## Background
A packaging-machinery builder supplies food and drink plants that pack cans, jars and bottles. It needs a compact servo wrap-around case packer, a machine that groups filled containers, wraps a flat corrugated blank round the group and seals it with hot melt. It expects to build 20 a year in its own fabrication shop.

## Goals
- Pack 20 cases a minute in the first format: nine upright containers, 99 mm across and 194 mm high, three by three. The blank is 460 × 1,039 mm in 3 mm board. The case is 315 mm wide, 312 mm long and 200 mm high outside.
- Handle packs of up to 20 kg.
- Accept blanks from 440 to 500 mm wide after a size change. Format parts may be exchanged.
- Run for at least 12 minutes on one filling of blanks.
- Drop neither the pack nor any raised part of the machine at a stop, or when power or air fails.
- Keep the build cost below US$140,000 a machine.

## Constraints
- Floor space: 6.2 × 3.6 m with doors shut, glue supply included.
- Mass: 2,500 kg at most.
- Containers arrive, and cases leave, 1,016 mm above the floor. Levelling must allow a further 40 mm upward.
- Supply: 480 V three-phase, 13 kW connected load, and compressed air at 5.5 bar.
- Duty: two shifts a day, indoors, in board dust, at up to 30 °C.
- Moving parts stand behind interlocked guards that leave the process visible. ISO 12100, ISO 13857 and NFPA 79 apply.

**Design reasoning**

Sizes are in mm. Moving masses are estimates until the first machine is weighed.

## What three seconds must hold
Twenty cases a minute leaves 3.0 s for each. In that time nine containers of 2.2 kg must be separated, carried and set down, and a blank must arrive with its walls raised. Folding and gluing need time at rest, so I spread them over further stations.

## Fitting the line into the floor space

**1. The infeed runs beside the main line.** The infeed is 2.5 m long. Ahead of the 5.46 m line it would make almost 8 m. Square to the line it would make the machine about 4.5 m wide. Parallel, with its centre 1,120 to the right, it fits both limits.

**2. Three stations, one index apart.** Loading, folding and compression stand 724 apart, which is 38 links of 19.05 chain. Finished cases push each other out through a tunnel.

**3. A tube frame.** Two plate sides, 3.5 × 2.05 m and 12 thick, would weigh 1.35 t and hide the process. Six posts of 100 × 100 × 5 S235 tube and their seven long rails weigh about 300 kg.

## Getting a blank under the pack

**4. Blanks stand on edge on a belt.** A flat stack for 12 minutes would be 240 × 3 = 720 high and awkward to refill. About 1,000 of belt, with the blanks leaning at 70°, holds 1,000 × sin 70° / 3 = 313, or 15 minutes.

**5. Pick, swing, then shuttle.** Four cups on a belt-driven carriage lift a blank off spring fingers and swing it flat. Its tip passes 19 from the loader's beam. A second servo draws the blank 925 forward. It gains 201 on the lugs, then runs with them while they raise the walls.
- Pick: 9 kg × (20 + 9.2 m/s²) = 263 N, against 375 N rated.
- Shuttle: 2 kg × 20 m/s² = 40 N, against 187 N rated.

**6. Two pairs of lug chains.** One pair with fixed pockets would need new lugs for each case length. Here the trailing sprockets are keyed and the leading ones have clamp hubs, so turning one pair against the other sets the pocket. HDPE tracks hold the links down with 0.5 play, so that the lugs can't tip. Six full cases need 120 kg × (5 + 0.3 × 9.81 m/s²) = 950 N. Chains and lugs, 37 kg, add 290 N in the same way. At a 76 sprocket radius that is 94 N m, against 130 N m rated. The tail shaft has 50 of take-up, for 1.5 % chain wear in two-shift work.

## Carrying nine loose containers

**7. Grip and lift.** A sideways pusher is simpler, but it drags containers over the blank's creases and flaps. An articulated robot has more axes than this straight path needs, which works against the cost aim. I use a traverse and a lift.

**8. The beam hangs from a stub.** The loader passes through the right side of the first bay, so no roof rail can close it there. A 470 stub from the first post carries the beam. With all 77 kg at the pack's centre, x = 1,120, and 530 N from the lift's acceleration, the stub takes 1,285 N × 1,725 / 1,235 = 1,795 N. Its root sees 1,795 × 520 / 34,700 = 27 MPa, before the gusset helps. The beam's own weight and the twist from the overhanging head come on top, and the twist needs a test.

**9. Belt across, screw up.** The traverse needs 77 kg × 15 m/s² = 1,155 N in short bursts, against 710 N rated and 2,100 N peak. At 2 m/s, with the drive off, the carriage holds 154 J, and each end buffer takes 190 J. The lift needs 53 kg × (9.81 + 10 m/s²) = 1,050 N, against 1,350 N rated. A lift belt alone would drop the head if it broke. The 20-lead ball screw can run back under 1.65 N m, so a 3.2 N m brake sits on the screw itself, besides the motor's.

**10. Pocketed foam pads.** The jaw pulls with 905 N. Lifting 20 kg at 10 m/s² needs 396 N from two faces, or a friction of 0.22. Pockets in the EPDM even out the rows, and a stainless fence keeps the middle containers in line. Check valves hold the grip when air fails.

**11. Time.** This pack needs only about 170 of the 400 lift.
- Two traverses of 1,120: 1.4 s
- Four lift moves: 1.1 s
- Gripping and releasing: 0.35 s

The total is about 2.8 s.

## Folding, gluing and holding the queue

**12. Air for two-position motions.** Ten motions only go between stops: cup swing, jaw, lane clamp, pack stop, two tuckers, lap folder and three presses. Cylinders and rotary actuators cost less than servos and leave most of the electrical budget to five servo axes and the 4 kW melter. Plain ones would let the lane clamp, top press, lap folder and cup arms fall once the air is dumped. A throttle check valve in the lifting port, piloted from the other port, shuts the air in, and its vent button lets the part down for service. Without the pilot it would only slow the fall. The short pilot tubes aren't drawn. The lane clamp is the heaviest: 13 kg × 9.81 m/s² = 128 N, against 580 N on the rod side at 5.5 bar. The cup arms with a blank need about 4.5 N m, against 9 N m.

**13. Glue where the case stands or passes straight.** A six-nozzle gun coats the top panel's edge while the case stands, and the lap folder closes it. Two side guns lay beads as the case leaves. Ploughs run between the beads and on through the side presses.

**14. The queue stops before it is clamped.** Shoes 690 long lie on seven containers in each lane, so that none can tip. A low-friction acetal belt slides under the waiting rows. Three full lanes hold about 140 kg. With a friction of 0.2 above and below the belt they need 2 × 140 kg × 9.81 m/s² × 0.2 × 0.055 m = 30 N m, and the clamp's 690 N and its weight of 128 N add 18 N m while the pack runs on, against 55 N m. The 7 N m left must also move the belt itself, so the friction has to be measured before the motor is ordered.

## What 20 machines a year asks of the pieces
Volume and cost rule out moulds and casting patterns for our own pieces.
- **Frame:** sawn S235 tube, welded and powder coated. Thin walls take rivet nuts.
- **Plates and brackets:** laser-cut, then folded or tapped. Most moving plates are 6061-T6. Lane plates, folding shoes and blades are stainless 304.
- **Rail seats on tube:** milled aluminium pads, screwed on after coating and set true on foil, because a welded tube isn't flat enough.
- **Shafts and hubs:** keyed C45 for the lug conveyor; mild steel for the belt rollers, with turned hubs.
- **Guards:** routed polycarbonate, bent hot where the tunnel turns.
- **Bought:** servos, reducers, rails, ball screw, chains, belts, cylinders, glue equipment and controls.

## Lines and controls
Servo and control cables run in wire baskets on the roof. Blue air tubes and most sensor leads start at one valve manifold. At a stop the drives brake first, then the brakes close. After 0.4 s the contactors open and the air is dumped.

## Assembly and service
1. Weld and coat the frame, bolt on the melter's stand and level both.
2. Hang the top carrier with its shoes, lap gun, lap folder and top press.
3. Fit the mast, pick carriage and magazine.
4. Build the lug conveyor aside, slide it in from the rear and fill the 3 mm gaps at the posts with shims.
5. Fit the traverse, lift and gripper.
6. Fit the infeed with its lanes, clamp and pack stop.
7. Add baskets, air, melter, pendant and cabinet.
8. Close the guards and prove every stop.

For a size change, blocks slide on the cross rods and a handwheel sets the top carrier. Belts and chains have take-ups.

## Check against the brief
- **20 cases a minute:** to be tested. The loader has 0.2 s to spare. It is clear of the main line for about 1 s, in which a 0.8 s index and the blank's swing must overlap. The index is released at a lift of 170, where the open jaw passes 20 above the containers; four full lifts of 400 would give about 16 a minute. The case's standing lap reaches 13 higher than the jaw's lower edge at that lift, so the controller also waits until the loader is off the main line. The pack comes in from the side with its underside 30 below the tops of the standing walls and 4.5 from each; whether it catches their flaps is to be tested.
- **20 kg:** drive forces are sufficient; pad friction is to be tested, also with wet containers.
- **Blanks 440 to 500:** the mast takes 402 to 520. At 440 the spring fingers would catch the cups by up to 3, so the cup arms must first slide inward on their shaft. Pads, fence and top press plate are format parts. Both ends are to be tested.
- **12 minutes of blanks:** met by capacity, 15; separating blanks from a full stack is to be tested.
- **Nothing drops:** not shown yet for the pack, which at rest needs a pad friction of 20 kg × 9.81 m/s² / (2 × 905 N) = 0.11, still to be tested. The sums in 12 hold up the parts on air; how far they sink in a long stop is to be tested. The pick, traverse and lift have brakes. The jaw, lane clamp, top press, lap folder and cup arms have check valves.
- **Floor space:** met as drawn, 5.46 × 3.22 m of 6.2 × 3.6 m; the tunnels at the infeed and the discharge still have to fit in.
- **Mass:** estimated at 2,200 kg; to be weighed.
- **Height:** met, 1,016 with 51 of adjustment for the 40 asked.
- **Supply:** missed until the losses are added up; the draw is to be measured. The ratings of the motors, the melter with its hoses and guns, and the 24 V supply add up to 11.8 kW before losses. Pick and shuttle have motors of 0.4 kW each, as 1 and 0.75 kW would leave only 0.2 kW for losses. The 1.2 kW left is 16% of the motors' 7.35 kW, and motors and drives together can lose that much. The total will be close to 13 kW and has to be worked out from the makers' data. Actuators are sized for 5.5 bar.
- **30 °C and dust:** to be tested. The sealed cabinet sheds about 5.5 m² × 5.5 W/m²K × 20 K = 600 W. The heat of the drives, their braking resistors and the power supply has to be added up against that.
- **Two shifts:** chain wear and cable life are to be tested. Lines to the slides flex at every cycle, and most of them hang free. They need cable carriers, which aren't in the model yet.
- **Guards and standards:** missed at the infeed, at the discharge and under the fence. The infeed's entry is open, and so is the front on both sides of it, from the magazine to the fence. The clamp shoes begin 805 inside the fence, within an arm's reach of 850. A fixed tunnel round the lanes must move the opening outward, and fixed panels must close the front round it; the tunnel's length and cross-section have to be worked out to ISO 13857 for containers 194 high. Fallen containers will be harder to get at. The fence ends 900 above the floor, so a person can get in under it; fixed panels must close that gap too. The discharge's mouth, 400 × 270, is beyond the 120 opening up to which ISO 13857 accepts 850, so that tunnel must be worked out again. The rest is to be assessed.
- **Cost:** not costed, so US$140,000 isn't shown; the parts list has to be priced before release. Tube, laser-cut plate, air motions and standard drives serve it.

Two compromises remain. The pack fence has only 1.5 to each standing wall; if it catches them in trials, it must be made narrower, out of its 3 of play round the pack. The melter blocks one left guard leaf, which is therefore fixed, with access through the doors on both sides.

The model that follows doesn't have the infeed's tunnel, the new discharge tunnel, the front panels, those under the fence and the cable carriers yet. The two misses hold up its release.

design.py (build123d, millimetres) builds the pieces and their assembly, and ends with product, the parts list, where each made piece names the folder of its shop programs. Part 1 of 7:

FILE: design.py
"""Servo wrap-around case packer: five servo axes, 20 cases a minute. x across, y along the flow, z up; the main line is x = 0."""
import math
from collections import defaultdict, namedtuple
from contextlib import contextmanager
from functools import cache, wraps
from itertools import product as combinations

from build123d import *


# The machine is set for a case 315 wide, 312 long and 200 high (nine containers of 99, from the three middle lanes), from a blank 460 x 1039.
# The settings for other sizes (blocks on the cross rods, the pick carriage's slots, lane plates, ploughs, the top carrier's screw, the magazine's jacks,
# the leading sprockets' clamp hubs) and the belt take-ups are drawn as set and have no joints
CONTAINER, CONTAINER_H, ROWS, BOARD, CASE_PLAY, LAP = 99, 194, 3, 3, 9, 27
PACK = ROWS * CONTAINER
CASE_L, CASE_H = PACK + CASE_PLAY + 2 * BOARD, CONTAINER_H + 2 * BOARD

# ---------------------------------------------------------------- sizes: frame
DECK = 1016  # conveying height; the feet, and the infeed's legs in their clamps, add up to 51
POST, WALL = 100, 5
POST_X, FIRST_POST, BAY = 655, 1500, 1700
POST_YS = [FIRST_POST + k * BAY for k in range(3)]
INSIDE, OUTSIDE = POST_X - POST / 2, POST_X + POST / 2
POST_Z, ROOF, CAP, FOOT_PLATE, SMALL_PLATE = 140, 2180, 10, 20, 20
RAIL, SILL_Z, CROSS_Z = 50, 200, 240  # long rails are 50 x 100; heights are to the middle
ROOF_Z = ROOF - POST / 2
ROOF_CROSS_YS = (POST_YS[1], POST_YS[1] + BAY / 2, POST_YS[2])
PAD, SHIM, PAD_HOLES, TIE_PLATE = 15, 3, 30, 10
SEAT_PAD = PAD - SHIM
BEAM_Y, BEAM_END = 2070, 1425  # the beam stands 19 clear of the swinging blank's tip
ARM_Y, ARM_TOP, ARM_CAP, SHORT_POST_Y, SHORT_POST_TOP = 790, 490, 3, 1100, 1500
BASKET_X, BASKET_YS, BASKET_PAD_YS, BASKET_PAD_X = 630, (1620, 4950), (1750, 3400, 4700), 400
TRAY_XS, TRAY_W, TRAY_H, TRAY_T, TRAY_HOLES = (740, 1400), 90, 30, 2, ((800, 1340), BEAM_Y + 31)  # on the beam's overhang
TOWER_X, TOWER_HOLES, TOWER_LAMP, TOWER_POLE = 30, 18, 55, 105

# mast: in its own frame y is square to it, downstream, and z runs up it from the top rod
LEAN, MAST_TOP_Z = 70, 2346
SIN, COS = math.sin(math.radians(LEAN)), math.cos(math.radians(LEAN))
MAST = Pos(0, FIRST_POST, MAST_TOP_Z) * Rot(LEAN - 90, 0, 0)
ROD, ROD_SEAT, ROD_HOLES = 30, 25, 23  # cross rods and the blocks that slide on them
MAST_X, MAST_TUBE, MAST_SPAN, MAST_RODS, MAST_ROD_X = 257, 50, (-1970, 85), (0, -80, -1920), 610
MAST_BACK = ROD_SEAT + MAST_TUBE
LEDGE_TOP, LEDGE_NS, LEDGE_HOLES, FINGER_US, STACK_EYE = 35, (21, 41.5, 53), (22, -18), (-700, -450), (62, -860)  # the ledge from the roller's middle
GUIDE_Y, GUIDE_Z, GUIDE_H, BRACE_LEG = 20, 1465, 300, 500
PICK_U, PICK_LOW, PICK_STROKE, PICK_PULLEYS = -1570, -1650, 900, (-1850, -560)
PICK_RAIL, PICK_BLOCKS, PICK_PLATE, PICK_EARS, PICK_TAKE = 1110, 45, 12, 95, 443
MAST_SETTINGS, RAIL_BAR, RAIL_BAR_SCREWS, SHOULDER = (228, 287), 12, (-480, -240, 0, 240, 480), 3  # for blanks 402 to 520 wide
SWING_N, SWING_D, SWING_BEARING_X, CUP_ARM_X, CUP_ARM_FACE, CUP_PLACES = 170, 20, 120, 190, 108, (260, 440)

# magazine
MAG_X, MAG_W, MAG_Z, MAG_YS, MAG_ROLLER, MAG_BELT = -30, 508, 1250, (-25, 1070), 75, 2.5
CHEEK_X, CHEEK, CHEEK_TOP = 257, 8, 36  # the cheeks end 4 under the belt's top
MAG_BED_YS, BED_GAP, BED_T = (180, 600, 850), 90, 3
STAND_X, STAND_TUBE, STAND_Z, STAND_YS, STAND_POST, STAND_FOOT_Y, STAND_TIE_Y = 240, 50, 190, (60, 560), 850, 0, 800
STAND_BARS = ((530, 780), (400, 700))
LEG_T, LEG_SLOTS, LEG_TOP_HOLES = 22, (150, 800), (1105, 1145)
JACK_X, JACK_BACK, JACK_US, JACK_HOLES, JACK_SHAFT = 317, 65, (75, 720), 19, 12
ROLLER_SHAFT, HUB_T, ROUND_PCD, ROUND_L, TORQUE_ARM, ROLLER_KEY = 25, 10, 68, 30, 75, (60, 110)
TAKE_UP, TAKE_UP_T, TAKE_UP_L, TAKE_UP_SLOTS, PUSH_BLOCK, PUSH_HOLES = 10, 10, 100, (75, 22), 20, 14  # each take-up slides 10 either way

# lug conveyor
SIDE_X, SIDE_T, SIDE_YS, SIDE_PAD_ZS = 578, 12, (1265, 5240), (800, 945)
TAIL_PLATE_L, CHAIN_TAKE_UP = 165, 50  # the tail shaft goes back 50, for 1.5 % of wear in the chains
ROD_Z, ROD_YS = 850, (1900, 2450, 2900, 3700, 4700, 5200)
SEAT_Z = ROD_Z + ROD_SEAT
CHAIN_PITCH, SPROCKET_TEETH, LUG_LINKS, LUGS = 19.05, 25, 38, 9
SPROCKET_R = CHAIN_PITCH / 2 / math.sin(math.pi / SPROCKET_TEETH)
CHAIN_Z, CHAIN_H, CHAIN_W, KNEE_R = 989, 16, 22, 200
HEAD, TAIL, KNEE = (4395, CHAIN_Z - SPROCKET_R), (1395, 700), (2170, CHAIN_Z - KNEE_R)  # the lugs dive 850 inside the discharge tunnel's mouth
TRAILING_X, LEADING_X, CHAIN_BEAM_X = 65, 125, 95
LOAD_Y, INDEX = 2430, LUG_LINKS * CHAIN_PITCH
HALF_INDEX = 180 * LUG_LINKS / SPROCKET_TEETH  # degrees at the head shaft
LUG_L, LUG_H, LUG_T, LUG_TAB, LUG_HOLE_Z = 75, 100, 8, 4, 18
PHASE = (CASE_L + LUG_L) / CHAIN_PITCH % 1 * 360 / SPROCKET_TEETH  # degrees by which the leading sprockets are set ahead
CHAIN_BEAM_H, DECK_RAIL_L, DISCHARGE_Y = 90, 1485, 5394
CHAIN_BEAM_YS, DISCHARGE_BEAM_YS = (1300, HEAD[0] - 40), (HEAD[0] + 40, DISCHARGE_Y - 14)
TRACK_T, TRACK_GAP, RETURN_L, RETURN_HOLES = 26, 75, 2850, (370, 1500, 2520)
DECK_RAIL_HOLES, DECK_SPACER_YS, KNEE_HOLES = (150, 750, 1350), (1350, 1850, 2300), (-70, -25)
SHAFT, KEY_L, DRIVE_KEY_L, FLANGE_HOLES = 50, 160, 90, 55.5
INDEX_X, INDEX_HEAD, INDEX_W, INDEX_ARM = 445, 150, 120, 150
SHUTTLE_Y, SHUTTLE_PULLEYS, SHUTTLE_RAIL, SHUTTLE_L, SHUTTLE_CUPS, TROUGH_X = 1505, (2661, 1274), 1060, 144, 45, -37
SHUTTLE_STROKE = LOAD_Y - SHUTTLE_Y
BAR_T = 20
BAR_TOP = SEAT_Z + BAR_T

# belt drives: AT10 belts 25 wide on pulleys of 20 teeth
PULLEY_R, BELT_T, BELT_W, BELT_LEVEL, PULLEY_TURN = 31, 3, 25, 55, 200
PLATE_T, PLATE_REACH, PLATE_HOLES, GEAR_HOLES, GEAR_PILOT, GEAR_SHAFT, GEAR_L = 12, 91, 30, 35, 60, 22, 115
CLAMP_HOLES, CLAMP_PLATE, BELT_GRIP = (27, 18), (80, 50), 8
Guide = namedtuple("Guide", "w h screw top block_w block_l holes block_screw")
GUIDE_20, GUIDE_25 = Guide(20, 17.5, 5, 30, 44, 77.5, (18, 16), 5), Guide(23, 22, 6, 36, 48, 84, (17.5, 17.5), 6)
RAIL_PITCH, BUFFER, BUFFER_H, OVER_TRAVEL, STOP_BLOCK, STOP_HOLES, STOP_Z = 120, 25, 20, 15, 16, 16, 35
Servo = namedtuple("Servo", "frame length shaft reach pilot holes screw")
SERVO_80, SERVO_100, SERVO_130 = Servo(80, 150, 19, 40, 70, 32, 6), Servo(100, 220, 19, 55, 80, 41, 8), Servo(130, 230, 24, 55, 110, 52, 8)

# loader
CARRIAGE_X, TRAVERSE_XS, BACK_OFF = -85, (-185, 950), 15  # at each end the load bar can stand 15 off the pack
TRAVERSE_PULLEYS, TRAVERSE_Z, HOUSING, HOUSING_L, HOUSING_R, HOUSING_HOLES = (1368, -232), 2025, 110, 114, 14, 30
PROFILE_XS = (-60, 250, 560, 880, 1190)
TRAVERSE_RAIL, TRAVERSE_RAILS, TRAVERSE_BLOCKS, RAIL_PAD, RAIL_PAD_PITCH = 1470, 30, 55, 17, 230
TRAVERSE_MID, LIFT_EARS, TRAVERSE_OVER, BIG_BUFFER, BIG_BUFFER_H, STOP_LUG = sum(TRAVERSE_XS) / 2, 110, 5, 50, 75, 15
LIFT_FRONT = BEAM_Y + POST / 2 + RAIL_PAD + GUIDE_25.top
LIFT_T, LIFT_W, LIFT_ZS, LIFT_STROKE, LIFT_RAIL, LIFT_RAIL_X, LIFT_BLOCK_ZS = 15, 170, (1495, 2190), 400, 630, 55, (1560, 1670)
LIFT_BACK = LIFT_FRONT + LIFT_T
SCREW_Y, SLIDE_Y, LIFT_LEAD, LIFT_PULLEY_R, LIFT_CENTRES, LIFT_BELT_Z = LIFT_BACK + 55, LIFT_BACK + 85, 20, 23, 150, 1528
LIFT_MOTOR_Y, SADDLE_Z, SADDLE_H, TONGUE_Y = SCREW_Y - LIFT_CENTRES, LIFT_BLOCK_ZS[1], 60, LIFT_BACK + 17
FOOT_Z, BEARING_H, SUPPORT_Z, SUPPORT_H, SCREW_END, SCREW_KEY_L, BRAKE_H, BRAKE_PCD = 1565, 45, 2130, 30, 15, 25, 24, 62
FOOT_BAR_X, FOOT_BAR_H, FOOT_SLOTS, FOOT_GAP, FOOT_JACK_X = 75, 40, 35, 16, 38.5
LIFT_EDGE_XS, COVER_ZS, BRACKET_Z, RISER_X, SUPPORT_HOLES, NUT_HOLES = (-70, -35, 35, 70), (1705, 1900), 1951, 120, 18, 24
COVER_BOTTOM = 1635
HEAD_Z, HEAD_W, GRIP_Z, GRIP_RODS, GRIP_BOTTOM, GRIP_L, LOAD_BAR_T, JAW_T, GRIP_PAD = 1545, 160, 1500, 70, 1060, 280, 20, 20, 14
PULL_Z, ROD_SOCKET = 1290, 5  # the cylinder pulls just over the pack; load bar and jaw are change parts for higher packs
PAD_ZS, PAD_H, PAD_HORNS = (1065, 1120, 1175), 25, 8  # pads and fence are change parts for each size of container
FENCE_XS, FENCE_ZS, FENCE_T, FENCE_PLAY, FENCE_HOLES = (45, 225), (1110, 1235), 1.5, 3, (80, 190)
PACK_LIFT = DECK + CONTAINER_H + 20 - GRIP_BOTTOM  # the open jaw passes 20 above the containers
GRIP_W, GRIP_LEAST, JAW_STROKE = 315, 196, 400  # the jaw opens from 196 to 596; this machine's narrow magazine limits the case to about 360
JAW_X = LOAD_BAR_T / 2 + 2 * GRIP_PAD + GRIP_W
GUSSET_ZS, GUSSET_YS, LOAD_BAR_HOLES = (1600, 1670), (LOAD_Y - 110, LOAD_Y + 50), (-110, -50, 50, 110)
Air = namedtuple("Air", "bore stroke cap dead holes collar rod screw thread")
JAW_AIR, CLAMP_AIR = Air(50, JAW_STROKE, 65, 106, 23.25, 40, 20, 8, 16), Air(40, 300, 54, 150, 19, 35, 16, 6, 12)  # ISO 15552 mounting faces

# forming and sealing
FOLD_Y, PRESS_Y = LOAD_Y + round(INDEX), LOAD_Y + 2 * round(INDEX)  # the case's middle at the two stations that follow the loader
CREASE_Y, CASE_TOP = FOLD_Y - CASE_L / 2, DECK + CASE_H  # its rear wall at the first of them
TOOL_X, TOOL_YS, TOOL_RODS = 300, (1400, 4060), (ROD_YS[0], ROD_YS[2], ROD_YS[3])
BLANK_RAIL_Y, BLANK_RAIL_HOLES = 1750, 260
TUCKER_Y, TUCKER_Z, TUCKER_L, ROTARY_HOLES, ROTARY_L = CREASE_Y + 61, 1150, 143, 30, 70
PLOUGH_X, PLOUGH_Z, PLOUGH_YS, PLOUGH_D, TALL_POST = 162, DECK + CASE_H / 2, (3200, 3600), 12, 320
GUN_Y, GUN_POST, GUN_NOZZLES, GUN_PORTS = FOLD_Y + CASE_L / 2 + 35, 210, (-35, 55), (68, 36)
RAMP_X, RAMP_T, RAMP_START, RAMP_SLOPE, RAMP_YS, TOOL_BAR_W = 169, 4, GUN_Y + CASE_L + 25, 150, (3770, 3990), 80
PRESS_X, PRESS_STROKE, PRESS_HOLES, PRESS_FACE, PRESS_BODY, PRESS_BAR = 315, 75, (45, 34), 70, (120, 54, 120), (15, 32, 40)  # bar: thickness, height, middle
PLATFORM_Z, CARRIER_Z, CARRIER_YS, CARRIER_W, CARRIER_RODS, CARRIER_SCREW_Y = 1800, CASE_TOP + 209, (2700, 3990), 120, (3330, 3950), 3480
CARRIER_HOLES, SHOE_Z, SHOE_YS = (2770, 3250, 3780), CASE_TOP + BOARD + 1, (3150, 3700)
SHOE_NOSE, NOSE_Z, NOSE_HANGERS = (2650, CASE_TOP + 74), CASE_TOP + LAP + 8, (40, 2725)  # the standing lap passes under the nose shoe
LAP_ANGLE, LAP_HEEL, LAP_FOOT, LAP_GUN_Y, LAP_GUN_HOLES, LAP_GUN_PORTS = 25, 60, 110, CREASE_Y + 28, 40, (-125, -97)
EYE_H, EYE_HOLES, ARM_REACH, ARM_HOLES, ARM_T, ARM_X, CASE_EYE_YS = 25, 14, 55, 10, 6, 31, (LOAD_Y, 3270)
BUSH_H, BUSH_HOLES, GUIDE_ROD = 135, 23, 20

# infeed
INFEED_X, INFEED_W, INFEED_T, INFEED_YS, INFEED_ROLLER, INFEED_BELT = 1120, 660, 8, (260, 2578), 100, 10
INFEED_BELT_W, INFEED_SPROCKET_XS = 635, (-260, -130, 0, 130, 260)
INFEED_Z = DECK - INFEED_BELT - INFEED_ROLLER / 2
INFEED_BED_YS, TIE_Z, TIE_L, TIE_YS, STAY_Y = (400, 1100, 1600, 2000, 2400), 920, 200, (1660, 2300), 800
BED_RIB_YS, BED_RIB_H, BED_RIB_PLAY, BED_RIB_CORNER = [450 + 400 * k for k in range(6)], 40, 0.5, 6
LEG_YS, LEG_OUT, LEG_D, LEG_ZS, LEG_HOLES, TOE, REAR_TOES = (680, 2150), 90, 60, (165, 760), (35, 885), 115, -60
LANES, LANE_PITCH, LANE_START, LANE_TOP = 5, 106, 440, 1150  # a lane is 3 wider than the container
BRIDGE_YS, FLAG_Y, LANE_ROD_Z, FLAG_ROD_Z, UPRIGHT_TOP, UPRIGHT_W, UPRIGHT_HOLES = (520, 1300, 2225), 900, 1450, 1400, 1482, 40, (900, 940)
UPRIGHT_X = (INFEED_W + UPRIGHT_W) / 2
CLAMP_Y, CLAMP_Z, CLAMP_RODS, CLAMP_BAR_Z, CLAMP_STEM, EYE_X = 1850, 1630, 145, 1420, 130, 455
CLAMP_SHOE, CLAMP_PAD, FLAG_L, FLAG_W, FLAG_PIN, FLAG_THREAD = (30, 690), 10, 210, 26, 55, 8
# The pusher is the queue's stop. Out, it meets the queue, whose fourth row then stands under the clamp; in, it sets three rows under the gripper
STOP_T, PUSHER_Z, PACK_GUIDE, PACK_EYE_Z = 8, DECK + 46, (6, 30, 248), 88  # guide: thickness, height and length
PUSHER_Y = LOAD_Y + PACK / 2 + STOP_T + PRESS_FACE

# guards, pendant, cabinet, melter and air set
GUARD_X, GUARD_TUBE, GUARD_ZS, GUARD_PITCH = 1670, 40, (920, 1920), 615
GUARD_YS = [720 + k * GUARD_PITCH for k in range(5)]
GUARD_MID, GUARD_HINGES, SWITCH_Z, PANEL_T = sum(GUARD_ZS) / 2, 330, 1835, 6
HINGE_HOLES, HINGE_AXIS, HANDLE_HOLES, SWITCH_HOLES, SWITCH_X, SWITCH_ARM, TARGET_HOLES = (16, 18), 7, 150, 8, -8, 143, (554, 24)
BACKER_T, GAP_PANEL_YS, GAP_PANEL_HOLES = 8, (3255, 3785), (3330, 3710)
DOOR_X, DOOR_Z, DOOR_HINGES, DOOR_BOW, DOOR_R, DOOR_ANGLE, DOOR_TUBE, DOOR_YS = -835, 1210, 900, 78, 5000, 10.8, 30, (35, 795)
DOOR_RAIL_ANGLES, DOOR_SCREW_YS = (-10.3, 0, 10.3), (120, 415, 710)
FILLER_X, FILLER_EDGE, FILLER_ZS = -680, 20, [420 * k for k in range(-2, 3)]  # the screws on the left posts; heights are from the doors' middle
GUARD_POST_Y = ARM_Y - ARM_CAP - GUARD_TUBE / 2
FRONT_PANEL_ZS, PENDANT_PANEL_ZS, PANEL_STUD_ZS = (400, 850, 1300), (600, 1250, 1900), (600, 1250)
END_FACE, TUNNEL_X, TUNNEL_ZS, TUNNEL_T, TUNNEL_MOUTH = POST_YS[2] + POST / 2 + PAD, 604, (735, 1275), 4, (400, (985, 1255))
HOT_BEND = 10
END_W, LOW_END_ZS, TUNNEL_HOLE_ZS, HIGH_END_ZS = 690, (200, 680), (790, 1220), (1330, 1730, 2130)
STATION_HOLES, STATION_H, STATION_Z, STATION_Y, STATION_X = 24, 53, 1500, 300, -300  # the stop buttons at the infeed and the discharge
PENDANT_X, PENDANT_Y, PENDANT_Z, PENDANT_D, PENDANT_HOLES = -675, 1080, 2075, 55, 47
BOX, BOX_TOP, BOX_T, BOX_ROOF, BOX_HOLES, COUPLING_HOLES = (200, 360, 380), 1734, 2, 6, (165, 160), 45
WALL_PIN, ELBOW_PIN, COUPLING_PIN = 60, 58, 34
SCREEN, SCREEN_Z, BUTTON_YS, BUTTON_Z, BUTTON_L = (250, 190), 45, (-100, 0, 100), -125, 51
CABINET, CABINET_T, CABINET_Y, CABINET_Z, CABINET_LIP = (280, 1016, 2032), 3, 4300, 150, 60  # depth, width and height
CABINET_X = INSIDE + RAIL + SEAT_PAD
CABINET_PADS, CABINET_HINGES, PANEL_SPACERS, PANEL_X, ENTRY = 350, (300, 1730), (370, (200, 1850)), 28, (90, 420)
DOOR_RIB, GASKET, SQUEEZE, WINDOW, LATCH_Y, LATCH_ZS = 8, (15, 10), 3, (399, 33), 372, (500, 1550)
SEAL_GAP = DOOR_RIB + GASKET[1] - SQUEEZE
GEAR = {  # on the cabinet's panel: width, height and depth, then each place along and up it
    "Servo drive": ((70, 280, 200), [(-320 + 100 * k, 1050) for k in range(5)]),
    "Inverter": ((75, 150, 140), [(210, 1050), (320, 1050)]),
    "Controller": ((380, 120, 100), [(-170, 650)]),
    "Safety relay": ((45, 110, 115), [(110, 650)]),
    "Power supply": ((90, 130, 125), [(250, 650)]),
    "Disconnect": ((110, 130, 110), [(-310, 1450)]),
    "Breaker bank": ((270, 90, 75), [(-20, 1450)]),
    "Branch breakers": ((350, 90, 75), [(-180, 1295)]),
    "Contactor": ((60, 100, 105), [(220, 1450), (310, 1450)]),
    "Terminal strip": ((700, 60, 50), [(0, 350)]),
}
MELTER_X, MELTER_YS, MELTER_DECK, DECK_T, MELTER_HOLES, MELTER_LEG_X, MELTER_PORTS = -1220, (3300, 3770), 240, 10, (120, 225), -1390, (70, 110, 150)
VALVE_Y, VALVE_X, VALVE_Z, VALVE_HOLES, AIR_SET_X, AIR_SET_HOLES = 1000, -570, 690, 115, 110, 30
VALVE_PLATE, VALVES, VALVE_PITCH, VALVE_PORTS, INPUT_Y = 10, 12, 17.5, (-57, -37), -10

STEEL, STAINLESS, ALU, ACETAL = "mild steel S235", "stainless steel 304", "aluminium 6061-T6", "acetal (POM)"
BLACK, DARK, PALE, WHITE = "#1d1f24 paint", "#3b3f47 paint", "#ccd3d5 paint", "#e9ebec paint"
BRIGHT, SATIN, BLACK_PLASTIC = "stainless steel", "aluminium", "black plastic"

# ---------------------------------------------------------------- features that many pieces share
X, Y, Z = Vector(1, 0, 0), Vector(0, 1, 0), Vector(0, 0, 1)
CUT = Mode.SUBTRACT
SIDES, HANDS = (-1, 1), {-1: "left", 1: "right"}
PITCH = {4: 0.7, 5: 0.8, 6: 1, 8: 1.25, 10: 1.5, 12: 1.75, 14: 2, 16: 2, 20: 2.5, 22: 1.5}
CLEARANCE = {4: 4.5, 5: 5.5, 6: 6.6, 8: 9, 10: 11, 12: 13.5, 14: 15.5}
PRESS_FIT, PILOT_FIT, SLIP_FIT, LEAD_IN = 0.03, 0.03, 0.05, 0.5
SCREW_HEAD = {4: (7, 3), 5: (8.5, 4), 6: (10, 5), 8: (13, 6), 10: (16, 8), 12: (18, 10), 14: (21, 12)}  # ISO 4762: across, key
WASHERS = {5: (5.3, 10, 1), 6: (6.4, 12, 1.6), 8: (8.4, 16, 1.6), 10: (10.5, 20, 2), 12: (13, 24, 2.5), 14: (15, 28, 2.5)}  # ISO 7089: bore, outside, thickness
WIDE_WASHERS = {5: (5.3, 15, 1.2), 6: (6.4, 18, 1.6), 10: (10.5, 25, 4)}  # ISO 7093; the last is DIN 7349
RIVET_NUTS = {5: (7, 12), 6: (9, 14), 8: (11, 17), 10: (13, 20)}  # hole, length as set
CLINCH_NUTS = {5: (6.4, 8.7, 2), 6: (8.7, 11, 4)}  # hole, outside, height
KEYS = {50: (14, 9, 5.5), 25: (8, 7, 4), 15: (5, 5, 3)}  # DIN 6885, by shaft: width, height, depth of the seat
Bore = namedtuple("Bore", "kind size at way depth extra")
PIECES, MAKERS = {}, {}
sheet = {}  # the drawing notes of the piece in hand: its stock and its table of holes


def piece(name, **entry):
    """Enters a piece in the parts list, and keeps its drawing notes with its shape."""
    def enter(build):
        @cache
        @wraps(build)
        def make():
            sheet.clear()
            sheet.update(name=name, holes=[], material=entry.get("material"))
            part = build()
            part.notes = dict(sheet)
            return part
        PIECES[name], MAKERS[name] = entry, make
        return make
    return enter


def made(name, material, finish):
    return piece(name, folder=name.lower().replace(" ", "_").replace("-", "_"), material=material, finish=finish)


def bought(name, sold_as, material, finish, grams, **more):
    return piece(name, bought=sold_as, material=material, finish=finish, grams=grams, **more)


def pm(half, middle=0):
    return middle - half, middle + half


def grid(*values):
    """Every point that the given x, y and z values make."""
    return [Vector(*p) for p in combinations(*(v if isinstance(v, (tuple, list)) else [v] for v in values))]


def at(x=0, y=0, z=0, up=Z, along=None):
    """A place whose z points up and whose x points along."""
    return Plane((x, y, z), x_dir=along or (Y if abs(up.X) > 0.9 else X), z_dir=up).location


def block(x, y, z, mode=Mode.ADD):
    """A box; each size is a pair of limits, or a width about the origin."""
    spans = [s if isinstance(s, tuple) else pm(s / 2) for s in (x, y, z)]
    with Locations(tuple(sum(s) / 2 for s in spans)):
        Box(*(abs(b - a) for a, b in spans), mode=mode)


def boss(d, way, points, length, mode=Mode.ADD):
    """Cylinders that start at the points; a number is a point on the axis."""
    with Locations(*[at(*p, up=way) for p in (points if isinstance(points, list) else [way * points])]):
        Cylinder(d / 2, length, align=(Align.CENTER, Align.CENTER, Align.MIN), mode=mode)


def outline(plane, corners, radius=0):
    """A polygon with rounded corners."""
    with BuildSketch(plane) as shape:
        Polygon(*corners, align=None)
        if radius:
            fillet(shape.vertices(), radius)
    return shape.sketch


def plate(plane, corners, t, radius=0, mode=Mode.ADD):
    extrude(outline(plane, corners, radius), t, dir=plane.z_dir, mode=mode)


def oblong(u, v):
    (u0, u1), (v0, v1) = (s if isinstance(s, tuple) else pm(s / 2) for s in (u, v))
    return [(u0, v0), (u1, v0), (u1, v1), (u0, v1)]


def turned(corners, mode=Mode.ADD):
    """A profile of (radius, z), revolved about z."""
    revolve(outline(Plane.XZ, corners), Axis.Z, mode=mode)
    sheet.setdefault("profile", corners)


def stock(axis, span, w, h=None, wall=0, mitres=(0, 0), r=None):
    """A sawn length of bar or tube, round if it has no h. w lies along the next axis, and the mitres lean along w."""
    plane = {"X": Plane.YZ, "Y": Plane.ZX, "Z": Plane.XY}[axis]
    spare, r = w if any(mitres) else 0, r or 1.5 * wall
    with BuildSketch(plane.offset(span[0] - spare)) as section:
        if h is None:
            Circle(w / 2)
            if wall:
                Circle(w / 2 - wall, mode=CUT)
        elif wall:
            RectangleRounded(w, h, r)
            RectangleRounded(w - 2 * wall, h - 2 * wall, r - wall, mode=CUT)
        else:
            Rectangle(w, h)
    extrude(section.sketch, span[1] - span[0] + 2 * spare, dir=plane.z_dir)
    if spare:
        for end, mitre, keep in zip(span, mitres, (Keep.TOP, Keep.BOTTOM)):
            split(bisect_by=Plane(plane.z_dir * end, z_dir=plane.z_dir - plane.x_dir * math.tan(math.radians(mitre))), keep=keep)
    sheet["stock"] = dict(axis=axis, span=span, w=w, h=h, wall=wall, mitres=mitres, r=r)


def folded(plane, line, t, width, radius=None):
    """Sheet whose middle follows the line, bent at an inside radius of 1.5 t, unless another is given, and drawn out from the plane."""
    points, radius = [Vector(*p) for p in line], radius or 1.5 * t
    runs = [(b - a).normalized() for a, b in zip(points, points[1:])]
    lefts = [Z.cross(run) for run in runs]
    shifts = [(a + b) / (1 + a.dot(b)) * t / 2 for a, b in zip(lefts[:1] + lefts, lefts + lefts[-1:])]
    with BuildSketch(plane) as section:
        Polygon(*[p + s for p, s in zip(points, shifts)], *[p - s for p, s in zip(points, shifts)][::-1], align=None)
        for p, s, a, b in zip(points[1:], shifts[1:], runs, runs[1:]):
            inward = s if a.cross(b).Z > 0 else -s
            fillet(section.vertices().sort_by_distance(p + inward)[0], radius)
            fillet(section.vertices().sort_by_distance(p - inward)[0], radius + t)
    extrude(section.sketch, width, dir=plane.z_dir)
    sheet["folds"] = dict(plane=plane, line=points, t=t, radius=radius, width=width)


def note(kind, size, way, points, depth, extra=0):
    sheet["holes"] += [Bore(kind, size, Vector(*p), way, depth, extra) for p in points]


def drilled(d, way, points, depth, kind="drilled"):
    """Plain holes; kind is "drilled" or "reamed"."""
    boss(d, way, points, depth, CUT)
    note(kind, d, way, points, depth)


def bored(d, way, points, depth, kind="bored"):
    """Bores with a lead-in; kind is "bored" for one that goes through, "seat" for one with a flat floor."""
    drilled(d, way, points, depth, kind)
    with Locations(*[at(*p, up=way) for p in points]):
        Cone(d / 2 + LEAD_IN, d / 2, LEAD_IN, align=(Align.CENTER, Align.CENTER, Align.MIN), mode=CUT)


def tapped(m, way, points, depth, blind=False):
    """Metric coarse threads. Under a blind one the core hole goes three pitches on."""
    boss(m, way, points, depth, CUT)
    if blind:
        boss(m - PITCH[m], way, points, depth + 3 * PITCH[m], CUT)
    note("tapped", m, way, points, depth, blind)


def nutted(m, way, points, wall):
    """Countersunk holes for flush rivet nuts, where a wall is too thin for a thread."""
    d = RIVET_NUTS[m][0]
    boss(d, way, points, wall, CUT)
    with Locations(*[at(*p, up=way) for p in points]):
        Cone(d / 2 + 1, d / 2, 1, align=(Align.CENTER, Align.CENTER, Align.MIN), mode=CUT)
    note("nutted", m, way, points, wall)


def take_up_slots(width, points, t, travel=2 * TAKE_UP):
    """Through a plate that stands on x = 0; the points are (y, z)."""
    with BuildSketch(Plane.YZ) as slots:
        with Locations(*points):
            SlotCenterToCenter(travel, width)
    extrude(slots.sketch, t, mode=CUT)


def milled_slots(m, way, ends, t):
    """Through slots for screws; each is given by the middles of its two ends."""
    for a, b in ends:
        with BuildSketch(Plane((a + b) / 2, x_dir=b - a, z_dir=way)) as slot:
            SlotCenterToCenter((b - a).length, CLEARANCE[m])
        extrude(slot.sketch, t, dir=way, mode=CUT)
    sheet["slots"] = [(a, b, CLEARANCE[m], t, way) for a, b in ends]


def rebate(x, y, z):
    """A step that is milled right through the stock; each size is a pair of limits."""
    block(x, y, z, CUT)
    sheet.setdefault("rebates", []).append([Vector(*corner) for corner in zip(x, y, z)])


def cleared(m, way, points, depth, sunk=0):
    """Clearance holes that each seat a cap screw, on the face or in a counterbore."""
    boss(CLEARANCE[m], way, points, depth, CUT)
    if sunk:
        boss(SCREW_HEAD[m][0] + 1, way, points, sunk, CUT)
    note("cleared", m, way, points, depth, sunk)


def set_screwed(m, way, points, depth):
    """Threads for set screws or clamping levers whose tips bear on a shaft, depth below the face."""
    boss(m, way, points, depth + m / 3, CUT)
    note("set", m, way, points, depth)


def stud(m, way, point, length):
    boss(m, way, [Vector(*point)], length)
    note("stud", m, way, [point], length)


def vent(way, point, wall):
    drilled(5, way, [Vector(*point)], wall)


def tie_rod(axis, span, d, threads):
    """Round bar with a blind thread in each end that has one."""
    stock(axis, span, d)
    way = {"X": X, "Y": Y, "Z": Z}[axis]
    for end, inward, m in zip(span, (way, -way), threads):
        if m:
            tapped(m, inward, [way * end], 2 * m, blind=True)


def rail_holes(length, middle=0):
    count = int((length - 30) // RAIL_PITCH) + 1
    return [middle + (k - (count - 1) / 2) * RAIL_PITCH for k in range(count)]


def stop_reach(stroke, length):
    """From the middle of a slide's stroke to its stop blocks; the length is that of what strikes the buffers."""
    return (stroke + length + STOP_BLOCK) / 2 + OVER_TRAVEL + BUFFER_H


def on_mast(n, u):
    """y and z of a point of the mast."""
    return FIRST_POST + u * COS + n * SIN, MAST_TOP_Z + u * SIN - n * COS


def circle_of(radius, count, start=90):
    return [(radius * math.cos(a := math.radians(start + 360 * k / count)), radius * math.sin(a)) for k in range(count)]


# ---------------------------------------------------------------- welded frame
@made("Post", STEEL, BLACK)
def make_post():
    with BuildPart() as p:
        stock("Z", (0, ROOF - CAP - POST_Z), POST, POST, WALL)
    return p.part


@made("Foot plate", STEEL, BLACK)
def make_foot_plate():
    with BuildPart() as p:
        plate(Plane.XY, oblong(POST, POST), FOOT_PLATE, 1.5 * WALL)
        tapped(20, -Z, grid(0, 0, FOOT_PLATE), FOOT_PLATE)
    return p.part


@made("Post cap", STEEL, BLACK)
def make_post_cap():
    with BuildPart() as p:
        plate(Plane.XY, oblong(POST, POST), CAP, 1.5 * WALL)
        tapped(6, -Z, grid(-TOWER_X, pm(TOWER_HOLES), CAP), CAP)
    return p.part


@made("Long rail", STEEL, BLACK)
def make_long_rail():
    with BuildPart() as p:
        stock("Y", pm((BAY - POST) / 2), POST, RAIL, WALL)
        vent(Z, (0, 300, -POST / 2), WALL)
    return p.part


@made("Cross member", STEEL, BLACK)
def make_cross_member():
    with BuildPart() as p:
        stock("X", pm(INSIDE), POST, POST, WALL)
        vent(Z, (500, 0, -POST / 2), WALL)
    return p.part


@made("Roof stub", STEEL, BLACK)
def make_roof_stub():
    with BuildPart() as p:
        stock("Y", (0, BEAM_Y - FIRST_POST - POST), POST, RAIL, WALL)
        vent(X, (-RAIL / 2, 100, 0), WALL)
    return p.part


@made("Roof gusset", STEEL, BLACK)
def make_roof_gusset():
    reach = BEAM_Y - FIRST_POST - 140
    with BuildPart() as p:
        plate(Plane.YZ.offset(-5), [(0, 0), (0, -180), (50, -180), (reach, -15), (reach, 0)], 10)
    return p.part


RAIL_PAD_XS = [(k - 3) * RAIL_PAD_PITCH for k in range(7)]


@made("Traverse beam", STEEL, BLACK)
def make_traverse_beam():
    with BuildPart() as p:
        stock("X", (-INSIDE, BEAM_END - CAP), POST, POST, WALL)
        nutted(8, Z, grid([*PROFILE_XS, *(x for end in TRAVERSE_PULLEYS for x in pm(HOUSING_HOLES, end))], 0, -POST / 2), WALL)
        nutted(8, -Y, grid([TRAVERSE_MID + x for x in RAIL_PAD_XS], POST / 2, 0), WALL)
        nutted(8, -Z, grid(TRAY_HOLES[0], TRAY_HOLES[1] - BEAM_Y, POST / 2), WALL)
    return p.part


@made("Cable tray", STEEL, BLACK)
def make_cable_tray():
    (front, rear), floor, rim = pm((TRAY_W - TRAY_T) / 2, BEAM_Y), TRAY_T / 2, TRAY_H
    with BuildPart() as p:
        folded(Plane.YZ.offset(TRAY_XS[0]), [(front, rim), (front, floor), (rear, floor), (rear, rim)], TRAY_T, TRAY_XS[1] - TRAY_XS[0])
        cleared(8, -Z, grid(*TRAY_HOLES, TRAY_T), TRAY_T)
    return p.part


@made("Rail pad", ALU, SATIN)
def make_rail_pad():  # both seats and their shoulders are milled in one set-up; it is screwed on after coating and set true on shim foil
    half, t, rib = TRAVERSE_RAIL / 2 + 5, RAIL_PAD + SHOULDER, TRAVERSE_RAILS - GUIDE_25.w / 2
    with BuildPart() as p:
        stock("X", pm(half), t, 90)
        for side in SIDES:
            rebate(pm(half), (t / 2 - SHOULDER, t / 2), (side * rib, side * 48))
        tapped(GUIDE_25.screw, -Y, grid(rail_holes(TRAVERSE_RAIL), t / 2 - SHOULDER, pm(TRAVERSE_RAILS)), RAIL_PAD)
        cleared(8, -Y, grid(RAIL_PAD_XS, t / 2, 0), t, 8.5)
    return p.part


@made("Stop lug", STEEL, BLACK)
def make_stop_lug():  # takes a buffer in line with the lift plate
    with BuildPart() as p:
        plate(Plane.YZ.offset(-STOP_LUG / 2), [(BEAM_Y + POST / 2, -42), (LIFT_BACK + 20, -28), (LIFT_BACK + 20, 28), (BEAM_Y + POST / 2, 42)], STOP_LUG)
        tapped(10, X, grid(-STOP_LUG / 2, LIFT_FRONT + LIFT_T / 2, 0), STOP_LUG)
    return p.part


@made("Mounting pad", STEEL, BLACK)
def make_mounting_pad():
    with BuildPart() as p:
        plate(Plane.XY, oblong(85, 40), SEAT_PAD, 3)
        tapped(10, -Z, grid(pm(PAD_HOLES), 0, SEAT_PAD), SEAT_PAD)
    return p.part


@made("Tie plate", STEEL, BLACK)
def make_tie_plate():  # the fence and the melter's stand come off the frame for coating and transport
    with BuildPart() as p:
        plate(Plane.XY, oblong(85, 40), TIE_PLATE, 3)
        cleared(10, -Z, grid(pm(PAD_HOLES), 0, TIE_PLATE), TIE_PLATE)
    return p.part


@made("Shim", STAINLESS, BRIGHT)
def make_shim():  # slid in round a screw, to fill what welding has left; drawn at its usual thickness
    half = CLEARANCE[10] / 2
    with BuildPart() as p:
        plate(Plane.XY, [(-14, half), (half, half), (half, -half), (-14, -half), (-14, -15), (24, -15), (24, 15), (-14, 15)], SHIM, 2)
    return p.part


PANEL_STUD = OUTSIDE + PAD - POST_X - GUARD_TUBE / 2


@made("Panel stud", STEEL, BLACK)
def make_panel_stud():
    with BuildPart() as p:
        tie_rod("Z", (0, PANEL_STUD), 25, (0, 6))
    return p.part


@made("Small pad", STEEL, BLACK)
def make_small_pad():
    with BuildPart() as p:
        plate(Plane.XY, oblong(30, 30), PAD, 3)
        tapped(6, -Z, grid(0, 0, PAD), PAD)
    return p.part


@made("Mast arm", STEEL, BLACK)
def make_mast_arm():
    with BuildPart() as p:
        stock("Y", (0, FIRST_POST - POST / 2 - ARM_Y), RAIL, POST, WALL)
    return p.part


@made("Arm cap", STEEL, BLACK)
def make_arm_cap():
    with BuildPart() as p:
        plate(Plane.XZ, oblong(POST, RAIL), ARM_CAP, 1.5 * WALL)
    return p.part


@made("Short post", STEEL, BLACK)
def make_short_post():
    with BuildPart() as p:
        stock("Z", (0, SHORT_POST_TOP - ARM_TOP), POST, POST, WALL)
        vent(-Y, (0, POST / 2, 100), WALL)
    return p.part


@made("Short post cap", STAINLESS, BRIGHT)
def make_short_post_cap():
    with BuildPart() as p:
        plate(Plane.XY, oblong(120, 120), 15, 15)
    return p.part


@made("Top rod stand", STEEL, BLACK)
def make_top_rod_stand():
    with BuildPart() as p:
        plate(Plane.YZ, [(-42, 0), (42, 0), (28, MAST_TOP_Z - ROOF + 28), (-28, MAST_TOP_Z - ROOF + 28), (-55, 95)], 10)
        cleared(10, X, [Vector(0, y - FIRST_POST, z - ROOF) for y, z in (on_mast(0, u) for u in MAST_RODS[:2])], 10)
    return p.part


@made("Low rod stand", STEEL, BLACK)
def make_low_rod_stand():
    rod_z = on_mast(0, MAST_RODS[2])[1] - ARM_TOP
    with BuildPart() as p:
        plate(Plane.YZ, [(-40, 0), (40, 0), (22, rod_z + 25), (-22, rod_z + 25)], 10)
        cleared(10, X, grid(0, 0, rod_z), 10)
    return p.part


@made("Hanger tube", STEEL, BLACK)
def make_hanger_tube():
    with BuildPart() as p:
        stock("Z", (0, ROOF - POST - PLATFORM_Z - PLATE_T), 80, 80, WALL)
        vent(X, (-40, 0, 100), WALL)
    return p.part


@made("Platform", STEEL, BLACK)
def make_platform():
    with BuildPart() as p:
        plate(Plane.XY, oblong(200, (ROOF_CROSS_YS[0] - 60, ROOF_CROSS_YS[1] + 60)), PLATE_T, 15)
        drilled(22, Z, grid(0, [*CARRIER_RODS, CARRIER_SCREW_Y], 0), PLATE_T)
        cleared(6, Z, grid(pm(BUSH_HOLES), CARRIER_RODS, 0), PLATE_T)
    return p.part


@made("Base rail", STEEL, BLACK)
def make_base_rail():
    with BuildPart() as p:
        stock("Y", (STAND_FOOT_Y - 35, FIRST_POST + POST / 2 - 10), STAND_TUBE, STAND_TUBE, 4)
        drilled(18, Z, grid(0, STAND_FOOT_Y, -STAND_TUBE / 2), 4)
    return p.part


@made("Small foot plate", STEEL, BLACK)
def make_small_foot_plate():
    with BuildPart() as p:
        plate(Plane.XY, oblong(GUARD_TUBE, GUARD_TUBE), SMALL_PLATE, 4.5)
        tapped(16, -Z, grid(0, 0, SMALL_PLATE), SMALL_PLATE)
    return p.part


@made("Stand post", STEEL, BLACK)
def make_stand_post():
    with BuildPart() as p:
        stock("Y", (0, STAND_POST), STAND_TUBE, STAND_TUBE, 4, (LEAN - 90, 0))
        for side in (-1, 1):
            nutted(10, X * -side, grid(side * STAND_TUBE / 2, LEG_SLOTS, 0), 4)
    return p.part


@made("Stand bar", STEEL, BLACK)
def make_stand_bar():
    with BuildPart() as p:
        stock("X", pm(STAND_X - STAND_TUBE / 2), STAND_TUBE, STAND_TUBE, 4)
        nutted(6, Y, grid(pm(AIR_SET_HOLES, AIR_SET_X), -STAND_TUBE / 2, 0), 4)
    return p.part


@made("Jack bracket", STEEL, BLACK)
def make_jack_bracket():
    with BuildPart() as p:
        plate(Plane.YZ, oblong(60, (-30, JACK_BACK - STAND_TUBE / 2)), 8)
        drilled(20, X, grid(0, 0, 0), 8)
        cleared(5, X, grid(0, pm(JACK_HOLES), pm(JACK_HOLES)), 8)
    return p.part


@made("Valve plate", STEEL, BLACK)
def make_valve_plate():
    with BuildPart() as p:
        plate(Plane.XZ, [(-OUTSIDE + 10, ARM_TOP), (-INSIDE - 10, ARM_TOP), (VALVE_X + 135, VALVE_Z - 55), (VALVE_X + 135, VALVE_Z + 55), (-OUTSIDE, VALVE_Z + 55)], VALVE_PLATE)
        tapped(6, -Y, grid(pm(VALVE_HOLES, VALVE_X), 0, VALVE_Z), VALVE_PLATE)
    return p.part


@made("Front guard post", STEEL, BLACK)
def make_front_guard_post():
    with BuildPart() as p:
        stock("Z", (FRONT_PANEL_ZS[0] - 50, FRONT_PANEL_ZS[2] + 30), GUARD_TUBE, GUARD_TUBE, 3)
        nutted(6, Y, grid(0, -GUARD_TUBE / 2, FRONT_PANEL_ZS), 3)
    return p.part


@made("Door arm", STEEL, BLACK)
def make_door_arm():
    with BuildPart() as p:
        stock("X", (0, -DOOR_X - OUTSIDE - CAP), 50, 50, 4)
        vent(Z, (60, 0, -25), 4)
    return p.part


@made("Hinge plate", STEEL, BLACK)
def make_hinge_plate():
    with BuildPart() as p:
        plate(Plane.YZ, oblong(POST - 4, 64), CAP, 3)
        tapped(6, X, grid(0, pm(POST / 2 - HINGE_HOLES[0]), pm(HINGE_HOLES[1])), CAP)
    return p.part


@made("Switch arm", STEEL, BLACK)
def make_switch_arm():
    with BuildPart() as p:
        stock("X", (0, SWITCH_ARM), GUARD_TUBE, GUARD_TUBE, 3)
        for side in (-1, 1):
            nutted(5, Y * -side, grid(20, side * GUARD_TUBE / 2, pm(SWITCH_HOLES)), 3)
    return p.part


@made("Guard post", STEEL, BLACK)
def make_guard_post():
    half = GUARD_TUBE / 2
    with BuildPart() as p:
        stock("Z", pm((GUARD_ZS[1] - GUARD_ZS[0]) / 2 - half), GUARD_TUBE, GUARD_TUBE, 3)
        nutted(6, -X, grid(half, half + 2 - HINGE_HOLES[0], [z for mid in pm(GUARD_HINGES) for z in pm(HINGE_HOLES[1], mid)]), 3)
        nutted(5, Y, grid(SWITCH_X, -half, pm(SWITCH_HOLES, SWITCH_Z - GUARD_MID)), 3)
    return p.part


@made("Guard rail", STEEL, BLACK)
def make_guard_rail():
    with BuildPart() as p:
        stock("Y", (GUARD_YS[0] - GUARD_TUBE / 2, GUARD_YS[-1] + GUARD_TUBE / 2), GUARD_TUBE, GUARD_TUBE, 3)
        drilled(18, -X, grid(GUARD_TUBE / 2, STAY_Y, 0), 3)  # the screw's head passes, and seats on the inner wall
        cleared(10, X, grid(-GUARD_TUBE / 2, STAY_Y, 0), 3)
    return p.part


REAR_PANEL_XS = (800, 1180, 1560)


@made("Guard tie", STEEL, BLACK)
def make_guard_tie():
    with BuildPart() as p:
        stock("X", (OUTSIDE + SEAT_PAD + TIE_PLATE, GUARD_X - GUARD_TUBE / 2), GUARD_TUBE, GUARD_TUBE, 3)
        nutted(6, -Y, grid(REAR_PANEL_XS, GUARD_TUBE / 2, 0), 3)
    return p.part


@made("Melter rail", STEEL, BLACK)
def make_melter_rail():
    with BuildPart() as p:
        stock("X", (MELTER_LEG_X + GUARD_TUBE / 2, -INSIDE - RAIL - SEAT_PAD - TIE_PLATE), GUARD_TUBE, GUARD_TUBE, 3)
        vent(Z, (-900, 0, -GUARD_TUBE / 2), 3)
    return p.part


MELTER_LEG_Z = 130


@made("Melter leg", STEEL, BLACK)
def make_melter_leg():
    with BuildPart() as p:
        stock("Z", (MELTER_LEG_Z, MELTER_DECK), GUARD_TUBE, GUARD_TUBE, 3)
    return p.part


@made("Melter deck", STEEL, BLACK)
def make_melter_deck():
    with BuildPart() as p:
        plate(Plane.XY, oblong(380, MELTER_YS[1] - MELTER_YS[0] + GUARD_TUBE), DECK_T, 5)
        tapped(8, -Z, grid(pm(MELTER_HOLES[0]), pm(MELTER_HOLES[1]), DECK_T), DECK_T)
    return p.part


def levelling_foot(m, base, top):
    turned([(0, 0), (base / 2, 0), (base / 2, 10), (base / 2 - 8, 16), (m, 26), (0, 26)])
    plate(Plane.XY.offset(26), circle_of(0.8 * m, 6), 14)
    stud(m, Z, (0, 0, 40), top - 40)


@bought("Frame foot", "levelling foot M20 x 160, base 120, 2000 kg", "steel", "#4a4a4c paint", 1150)
def make_frame_foot():
    with BuildPart() as p:
        levelling_foot(20, 120, 200)
    return p.part


@bought("Small foot", "levelling foot M16, 185 high, base 90, 800 kg", "steel", "#4a4a4c paint", 570)
def make_small_foot():
    with BuildPart() as p:
        levelling_foot(16, 90, 185)
    return p.part


NUTS = {16: (24, 14.8), 20: (30, 18)}  # ISO 4032: across flats, height


def hex_nut(m):
    across, height = NUTS[m]
    plate(Plane.XY, circle_of(across / math.sqrt(3), 6, 0), height)
    boss(m, Z, 0, height, CUT)


@piece("Large nut", bought="ISO4032 M20", material="steel", finish="zinc steel")
def make_large_nut():
    with BuildPart() as p:
        hex_nut(20)
    return p.part


@piece("Small nut", bought="ISO4032 M16", material="steel", finish="zinc steel")
def make_small_nut():
    with BuildPart() as p:
        hex_nut(16)
    return p.part


def rivet_nut(m, wall):
    """As set, with its collar behind the wall; the thread begins beyond the collar"""
    r, length, collar = RIVET_NUTS[m][0] / 2, RIVET_NUTS[m][1], wall + 1.5
    turned([(0, 0), (r + 1, 0), (r, -1), (r, -wall), (r + 1.5, -wall), (r + 1.5, -collar), (r, -collar), (r, -length), (0, -length)])
    boss(m + 0.4, -Z, 0, collar, CUT)
    tapped(m, -Z, grid(0, 0, -collar), length - collar)


@bought("Rivet nut M5 wall 2", "stainless countersunk blind rivet nut M5, set in a wall of 2", STAINLESS, BRIGHT, 2.3, set=True)
def make_rivet_nut_m5_wall_2():
    with BuildPart() as p:
        rivet_nut(5, 2)
    return p.part


@bought("Rivet nut M5 wall 3", "stainless countersunk blind rivet nut M5, set in a wall of 3", STAINLESS, BRIGHT, 2.3, set=True)
def make_rivet_nut_m5_wall_3():
    with BuildPart() as p:
        rivet_nut(5, 3)
    return p.part


@bought("Rivet nut M5 wall 4", "stainless countersunk blind rivet nut M5, set in a wall of 4", STAINLESS, BRIGHT, 2.3, set=True)
def make_rivet_nut_m5_wall_4():
    with BuildPart() as p:
        rivet_nut(5, 4)
    return p.part


@bought("Rivet nut M6 wall 3", "stainless countersunk blind rivet nut M6, set in a wall of 3", STAINLESS, BRIGHT, 4.6, set=True)
def make_rivet_nut_m6_wall_3():
    with BuildPart() as p:
        rivet_nut(6, 3)
    return p.part


@bought("Rivet nut M6 wall 4", "stainless countersunk blind rivet nut M6, set in a wall of 4", STAINLESS, BRIGHT, 4.6, set=True)
def make_rivet_nut_m6_wall_4():
    with BuildPart() as p:
        rivet_nut(6, 4)
    return p.part


@bought("Rivet nut M8 wall 4", "stainless countersunk blind rivet nut M8, set in a wall of 4", STAINLESS, BRIGHT, 6.8, set=True)
def make_rivet_nut_m8_wall_4():
    with BuildPart() as p:
        rivet_nut(8, 4)
    return p.part


@bought("Rivet nut M8 wall 5", "stainless countersunk blind rivet nut M8, set in a wall of 5", STAINLESS, BRIGHT, 6.8, set=True)
def make_rivet_nut_m8_wall_5():
    with BuildPart() as p:
        rivet_nut(8, 5)
    return p.part


@bought("Rivet nut M10 wall 4", "stainless countersunk blind rivet nut M10, set in a wall of 4", STAINLESS, BRIGHT, 9.5, set=True)
def make_rivet_nut_m10_wall_4():
    with BuildPart() as p:
        rivet_nut(10, 4)
    return p.part


def clinch_nut(m):
    hole, outside, height = CLINCH_NUTS[m]
    turned([(0, -0.9), (hole / 2, -0.9), (hole / 2, 0), (outside / 2, 0), (outside / 2, height), (0, height)])
    tapped(m, Z, grid(0, 0, -0.9), height + 0.9)


@piece("Clinch nut M5", bought="CLINCH M5", finish="zinc steel")
def make_clinch_nut_m5():
    with BuildPart() as p:
        clinch_nut(5)
    return p.part


@piece("Clinch nut M6", bought="CLINCH M6", finish="zinc steel")
def make_clinch_nut_m6():
    with BuildPart() as p:
        clinch_nut(6)
    return p.part


@made("Earth boss", STEEL, PALE)
def make_earth_boss():  # its face is masked from the powder
    with BuildPart() as p:
        plate(Plane.XY, oblong(28, 28), 12, 3)
        tapped(6, -Z, grid(0, 0, 12), 12)
    return p.part


@bought("Earth lug", "crimp ring terminal M6 for 6 mm2, tinned copper", "copper", "nickel", 5)
def make_earth_lug():
    with BuildPart() as p:
        boss(12, Z, 0, 1)
        block((0, 12), 6, (0, 1))
        block((10, 24), 6, (0, 6))
        cleared(6, -Z, grid(0, 0, 1), 1)
    return p.part

def tube_plug(w, wall):
    plate(Plane.XY, oblong(w, w), 4, 1.5 * wall)
    plate(Plane.XY.offset(-12), oblong(w - 2 * wall, w - 2 * wall), 12, wall / 2)
    block(w - 2 * wall - 5, w - 2 * wall - 5, (-12, 0), CUT)


@bought("Large plug", "ribbed tube plug 50 x 50", "LDPE", BLACK_PLASTIC, 14)
def make_large_plug():
    with BuildPart() as p:
        tube_plug(STAND_TUBE, 4)
    return p.part


@bought("Small plug", "ribbed tube plug 40 x 40", "LDPE", BLACK_PLASTIC, 9)
def make_small_plug():
    with BuildPart() as p:
        tube_plug(GUARD_TUBE, 3)
    return p.part


def wire_basket(length, fixings):
    """100 wide and 55 high, wires of 4 on a mesh of 25 x 100 in the sides and 31 x 100 in the floor, with a fixing washer at each support."""
    plate(Plane.XZ.offset(-length), [(-50, 55), (-50, 0), (50, 0), (50, 55), (46, 55), (46, 4), (-46, 4), (-46, 55)], length)
    count = round(length / 100)
    pitch = (length - 4) / count
    meshes = [2 + (k + 0.5) * pitch for k in range(count)]
    with BuildSketch(Plane.YZ.offset(-50)) as sides:
        with Locations(*combinations(meshes, (15, 40))):
            Rectangle(pitch - 4, 20)
    extrude(sides.sketch, 100, mode=CUT)
    with BuildSketch() as floor:
        with Locations(*combinations((-31, 0, 31), meshes)):
            Rectangle(27, pitch - 4)
        with Locations(*combinations([0], fixings)):
            Rectangle(30, 36, mode=CUT)
    extrude(floor.sketch, 4, mode=CUT)
    cleared(6, -Z, grid(0, fixings, 4), 4)


@bought("Long basket", "wire cable basket 100 x 55, 3330 long", "steel", "zinc steel", 3700)
def make_long_basket():
    with BuildPart() as p:
        wire_basket(BASKET_YS[1] - BASKET_YS[0], [y - BASKET_YS[0] for y in BASKET_PAD_YS])
    return p.part


CROSS_BASKET = 1110


@bought("Cross basket", "wire cable basket 100 x 55, 1110 long", "steel", "zinc steel", 1300)
def make_cross_basket():
    with BuildPart() as p:
        wire_basket(CROSS_BASKET, pm(BASKET_PAD_X, CROSS_BASKET / 2))
    return p.part


# ---------------------------------------------------------------- bought drive parts
def servo_case(s):
    """Flange on z = 0, body below it: stator, brake and encoder, with the power and feedback sockets on +y."""
    plate(Plane.XY.offset(-12), oblong(s.frame, s.frame), 12, 6)
    flat, corner = s.frame / 2, s.frame / 2 - 0.3 * s.frame
    octagon = [(flat, -corner), (flat, corner), (corner, flat), (-corner, flat), (-flat, corner), (-flat, -corner), (-corner, -flat), (corner, -flat)]
    plate(Plane.XY.offset(30 - s.length), octagon, s.length - 42)
    boss(0.8 * s.frame, Z, -s.length, 30)
    boss(s.pilot, Z, 0, 3)
    boss(22, Y, grid(pm(14), flat - 2, 45 - s.length), 18)
    boss(s.frame / 2 + 1, Z, 39.5 - s.length, s.length - 59, CUT)
    boss(s.shaft + 0.2, Z, -20, 23, CUT)
    cleared(s.screw, Z, grid(pm(s.holes), pm(s.holes), -12), 12)


def servo_rotor(s):
    boss(s.frame / 2, Z, 40 - s.length, s.length - 60)
    boss(s.shaft, Z, -20, 20 + s.reach)
    block((0, s.shaft / 2 + 2.5), 6, (10, s.reach - 2))  # DIN 6885 key


def reducer_case(s, barrel):
    """Output face on z = 0; the servo's flange seats on z = -GEAR_L."""
    boss(barrel, Z, -GEAR_L, GEAR_L)
    plate(Plane.XY.offset(-GEAR_L), oblong(s.frame, s.frame), 24, 6)
    boss(s.pilot, Z, -GEAR_L, 4, CUT)
    boss(44.4, Z, -GEAR_L, 12, CUT)
    boss(50.4, Z, 12 - GEAR_L, GEAR_L - 17.5, CUT)
    tapped(s.screw, Z, grid(pm(s.holes), pm(s.holes), -GEAR_L), 24)


def planetary_case(s):
    plate(Plane.XY.offset(-20), oblong(90, 90), 20, 6)
    boss(GEAR_PILOT, Z, 0, 6)
    reducer_case(s, 80)
    boss(GEAR_SHAFT + 0.2, Z, -6, 12, CUT)
    tapped(6, -Z, grid(pm(GEAR_HOLES), pm(GEAR_HOLES), 0), 20)


def reducer_input(s):
    """The sun shaft, whose keyed hub takes the servo's shaft."""
    boss(44, Z, 8 - GEAR_L, 52)
    boss(50, Z, 12.2 - GEAR_L, 47.8)
    boss(s.shaft, Z, 8 - GEAR_L, s.reach - 6, CUT)
    block((0, s.shaft / 2 + 2.8), 6, (8 - GEAR_L, s.reach - GEAR_L), CUT)


def planetary_output():
    boss(50, Z, 60.5 - GEAR_L, GEAR_L - 66.5)
    boss(GEAR_SHAFT, Z, -6, 76)
    block((0, GEAR_SHAFT / 2 + 2.5), 6, (20, 66))  # DIN 6885 key 6 x 6


def profile_rail(g, length):
    """Along x, on z = 0."""
    w, waist, h = g.w / 2, 0.365 * g.w, g.h
    half = [(w, 0), (w, 0.45 * h), (waist, 0.58 * h), (waist, 0.68 * h), (w, 0.8 * h), (w, h)]
    plate(Plane.YZ.offset(-length / 2), half + [(-y, z) for y, z in half[::-1]], length)
    cleared(g.screw, -Z, grid(rail_holes(length), 0, h), h, 8.5)


def rail_block(g):
    block(g.block_l - 27, g.block_w, (5, g.top))
    block(g.block_l, g.block_w - 2, (5, g.top - 1.5))
    w, waist, h = g.w / 2 + 0.1, 0.365 * g.w + 0.1, g.h
    half = [(w, 0), (w, 0.46 * h), (waist, 0.59 * h), (waist, 0.67 * h), (w, 0.79 * h), (w, h + 0.1)]
    plate(Plane.YZ.offset(-g.block_l / 2), half + [(-y, z) for y, z in half[::-1]], g.block_l, mode=CUT)
    tapped(g.block_screw, -Z, grid(pm(g.holes[0]), pm(g.holes[1]), g.top), 10, blind=True)


def toothed_wheel(radius, teeth, middle, width):
    tooth = 360 / teeth
    corners = [(r * math.cos(a), r * math.sin(a)) for k in range(teeth) for r, f in ((radius, 0), (radius, 0.45), (radius - 2, 0.55), (radius - 2, 0.9)) for a in [math.radians((k + f) * tooth)]]
    plate(Plane.XY.offset(middle - width / 2 - 1), corners, width + 2)
    boss(2 * radius + 6, Z, grid(0, 0, (middle - width / 2 - 2.5, middle + width / 2 + 1)), 1.5)


def belt_loop(centres, radius, t, width):
    """A closed belt in the xy plane, from a wheel at the origin to one on +x; its teeth are left off"""
    with BuildSketch(Plane.XY.offset(-width / 2)) as loop:
        with Locations((centres / 2, 0)):
            SlotCenterToCenter(centres, 2 * (radius + t))
            SlotCenterToCenter(centres, 2 * radius, mode=CUT)
    extrude(loop.sketch, width)
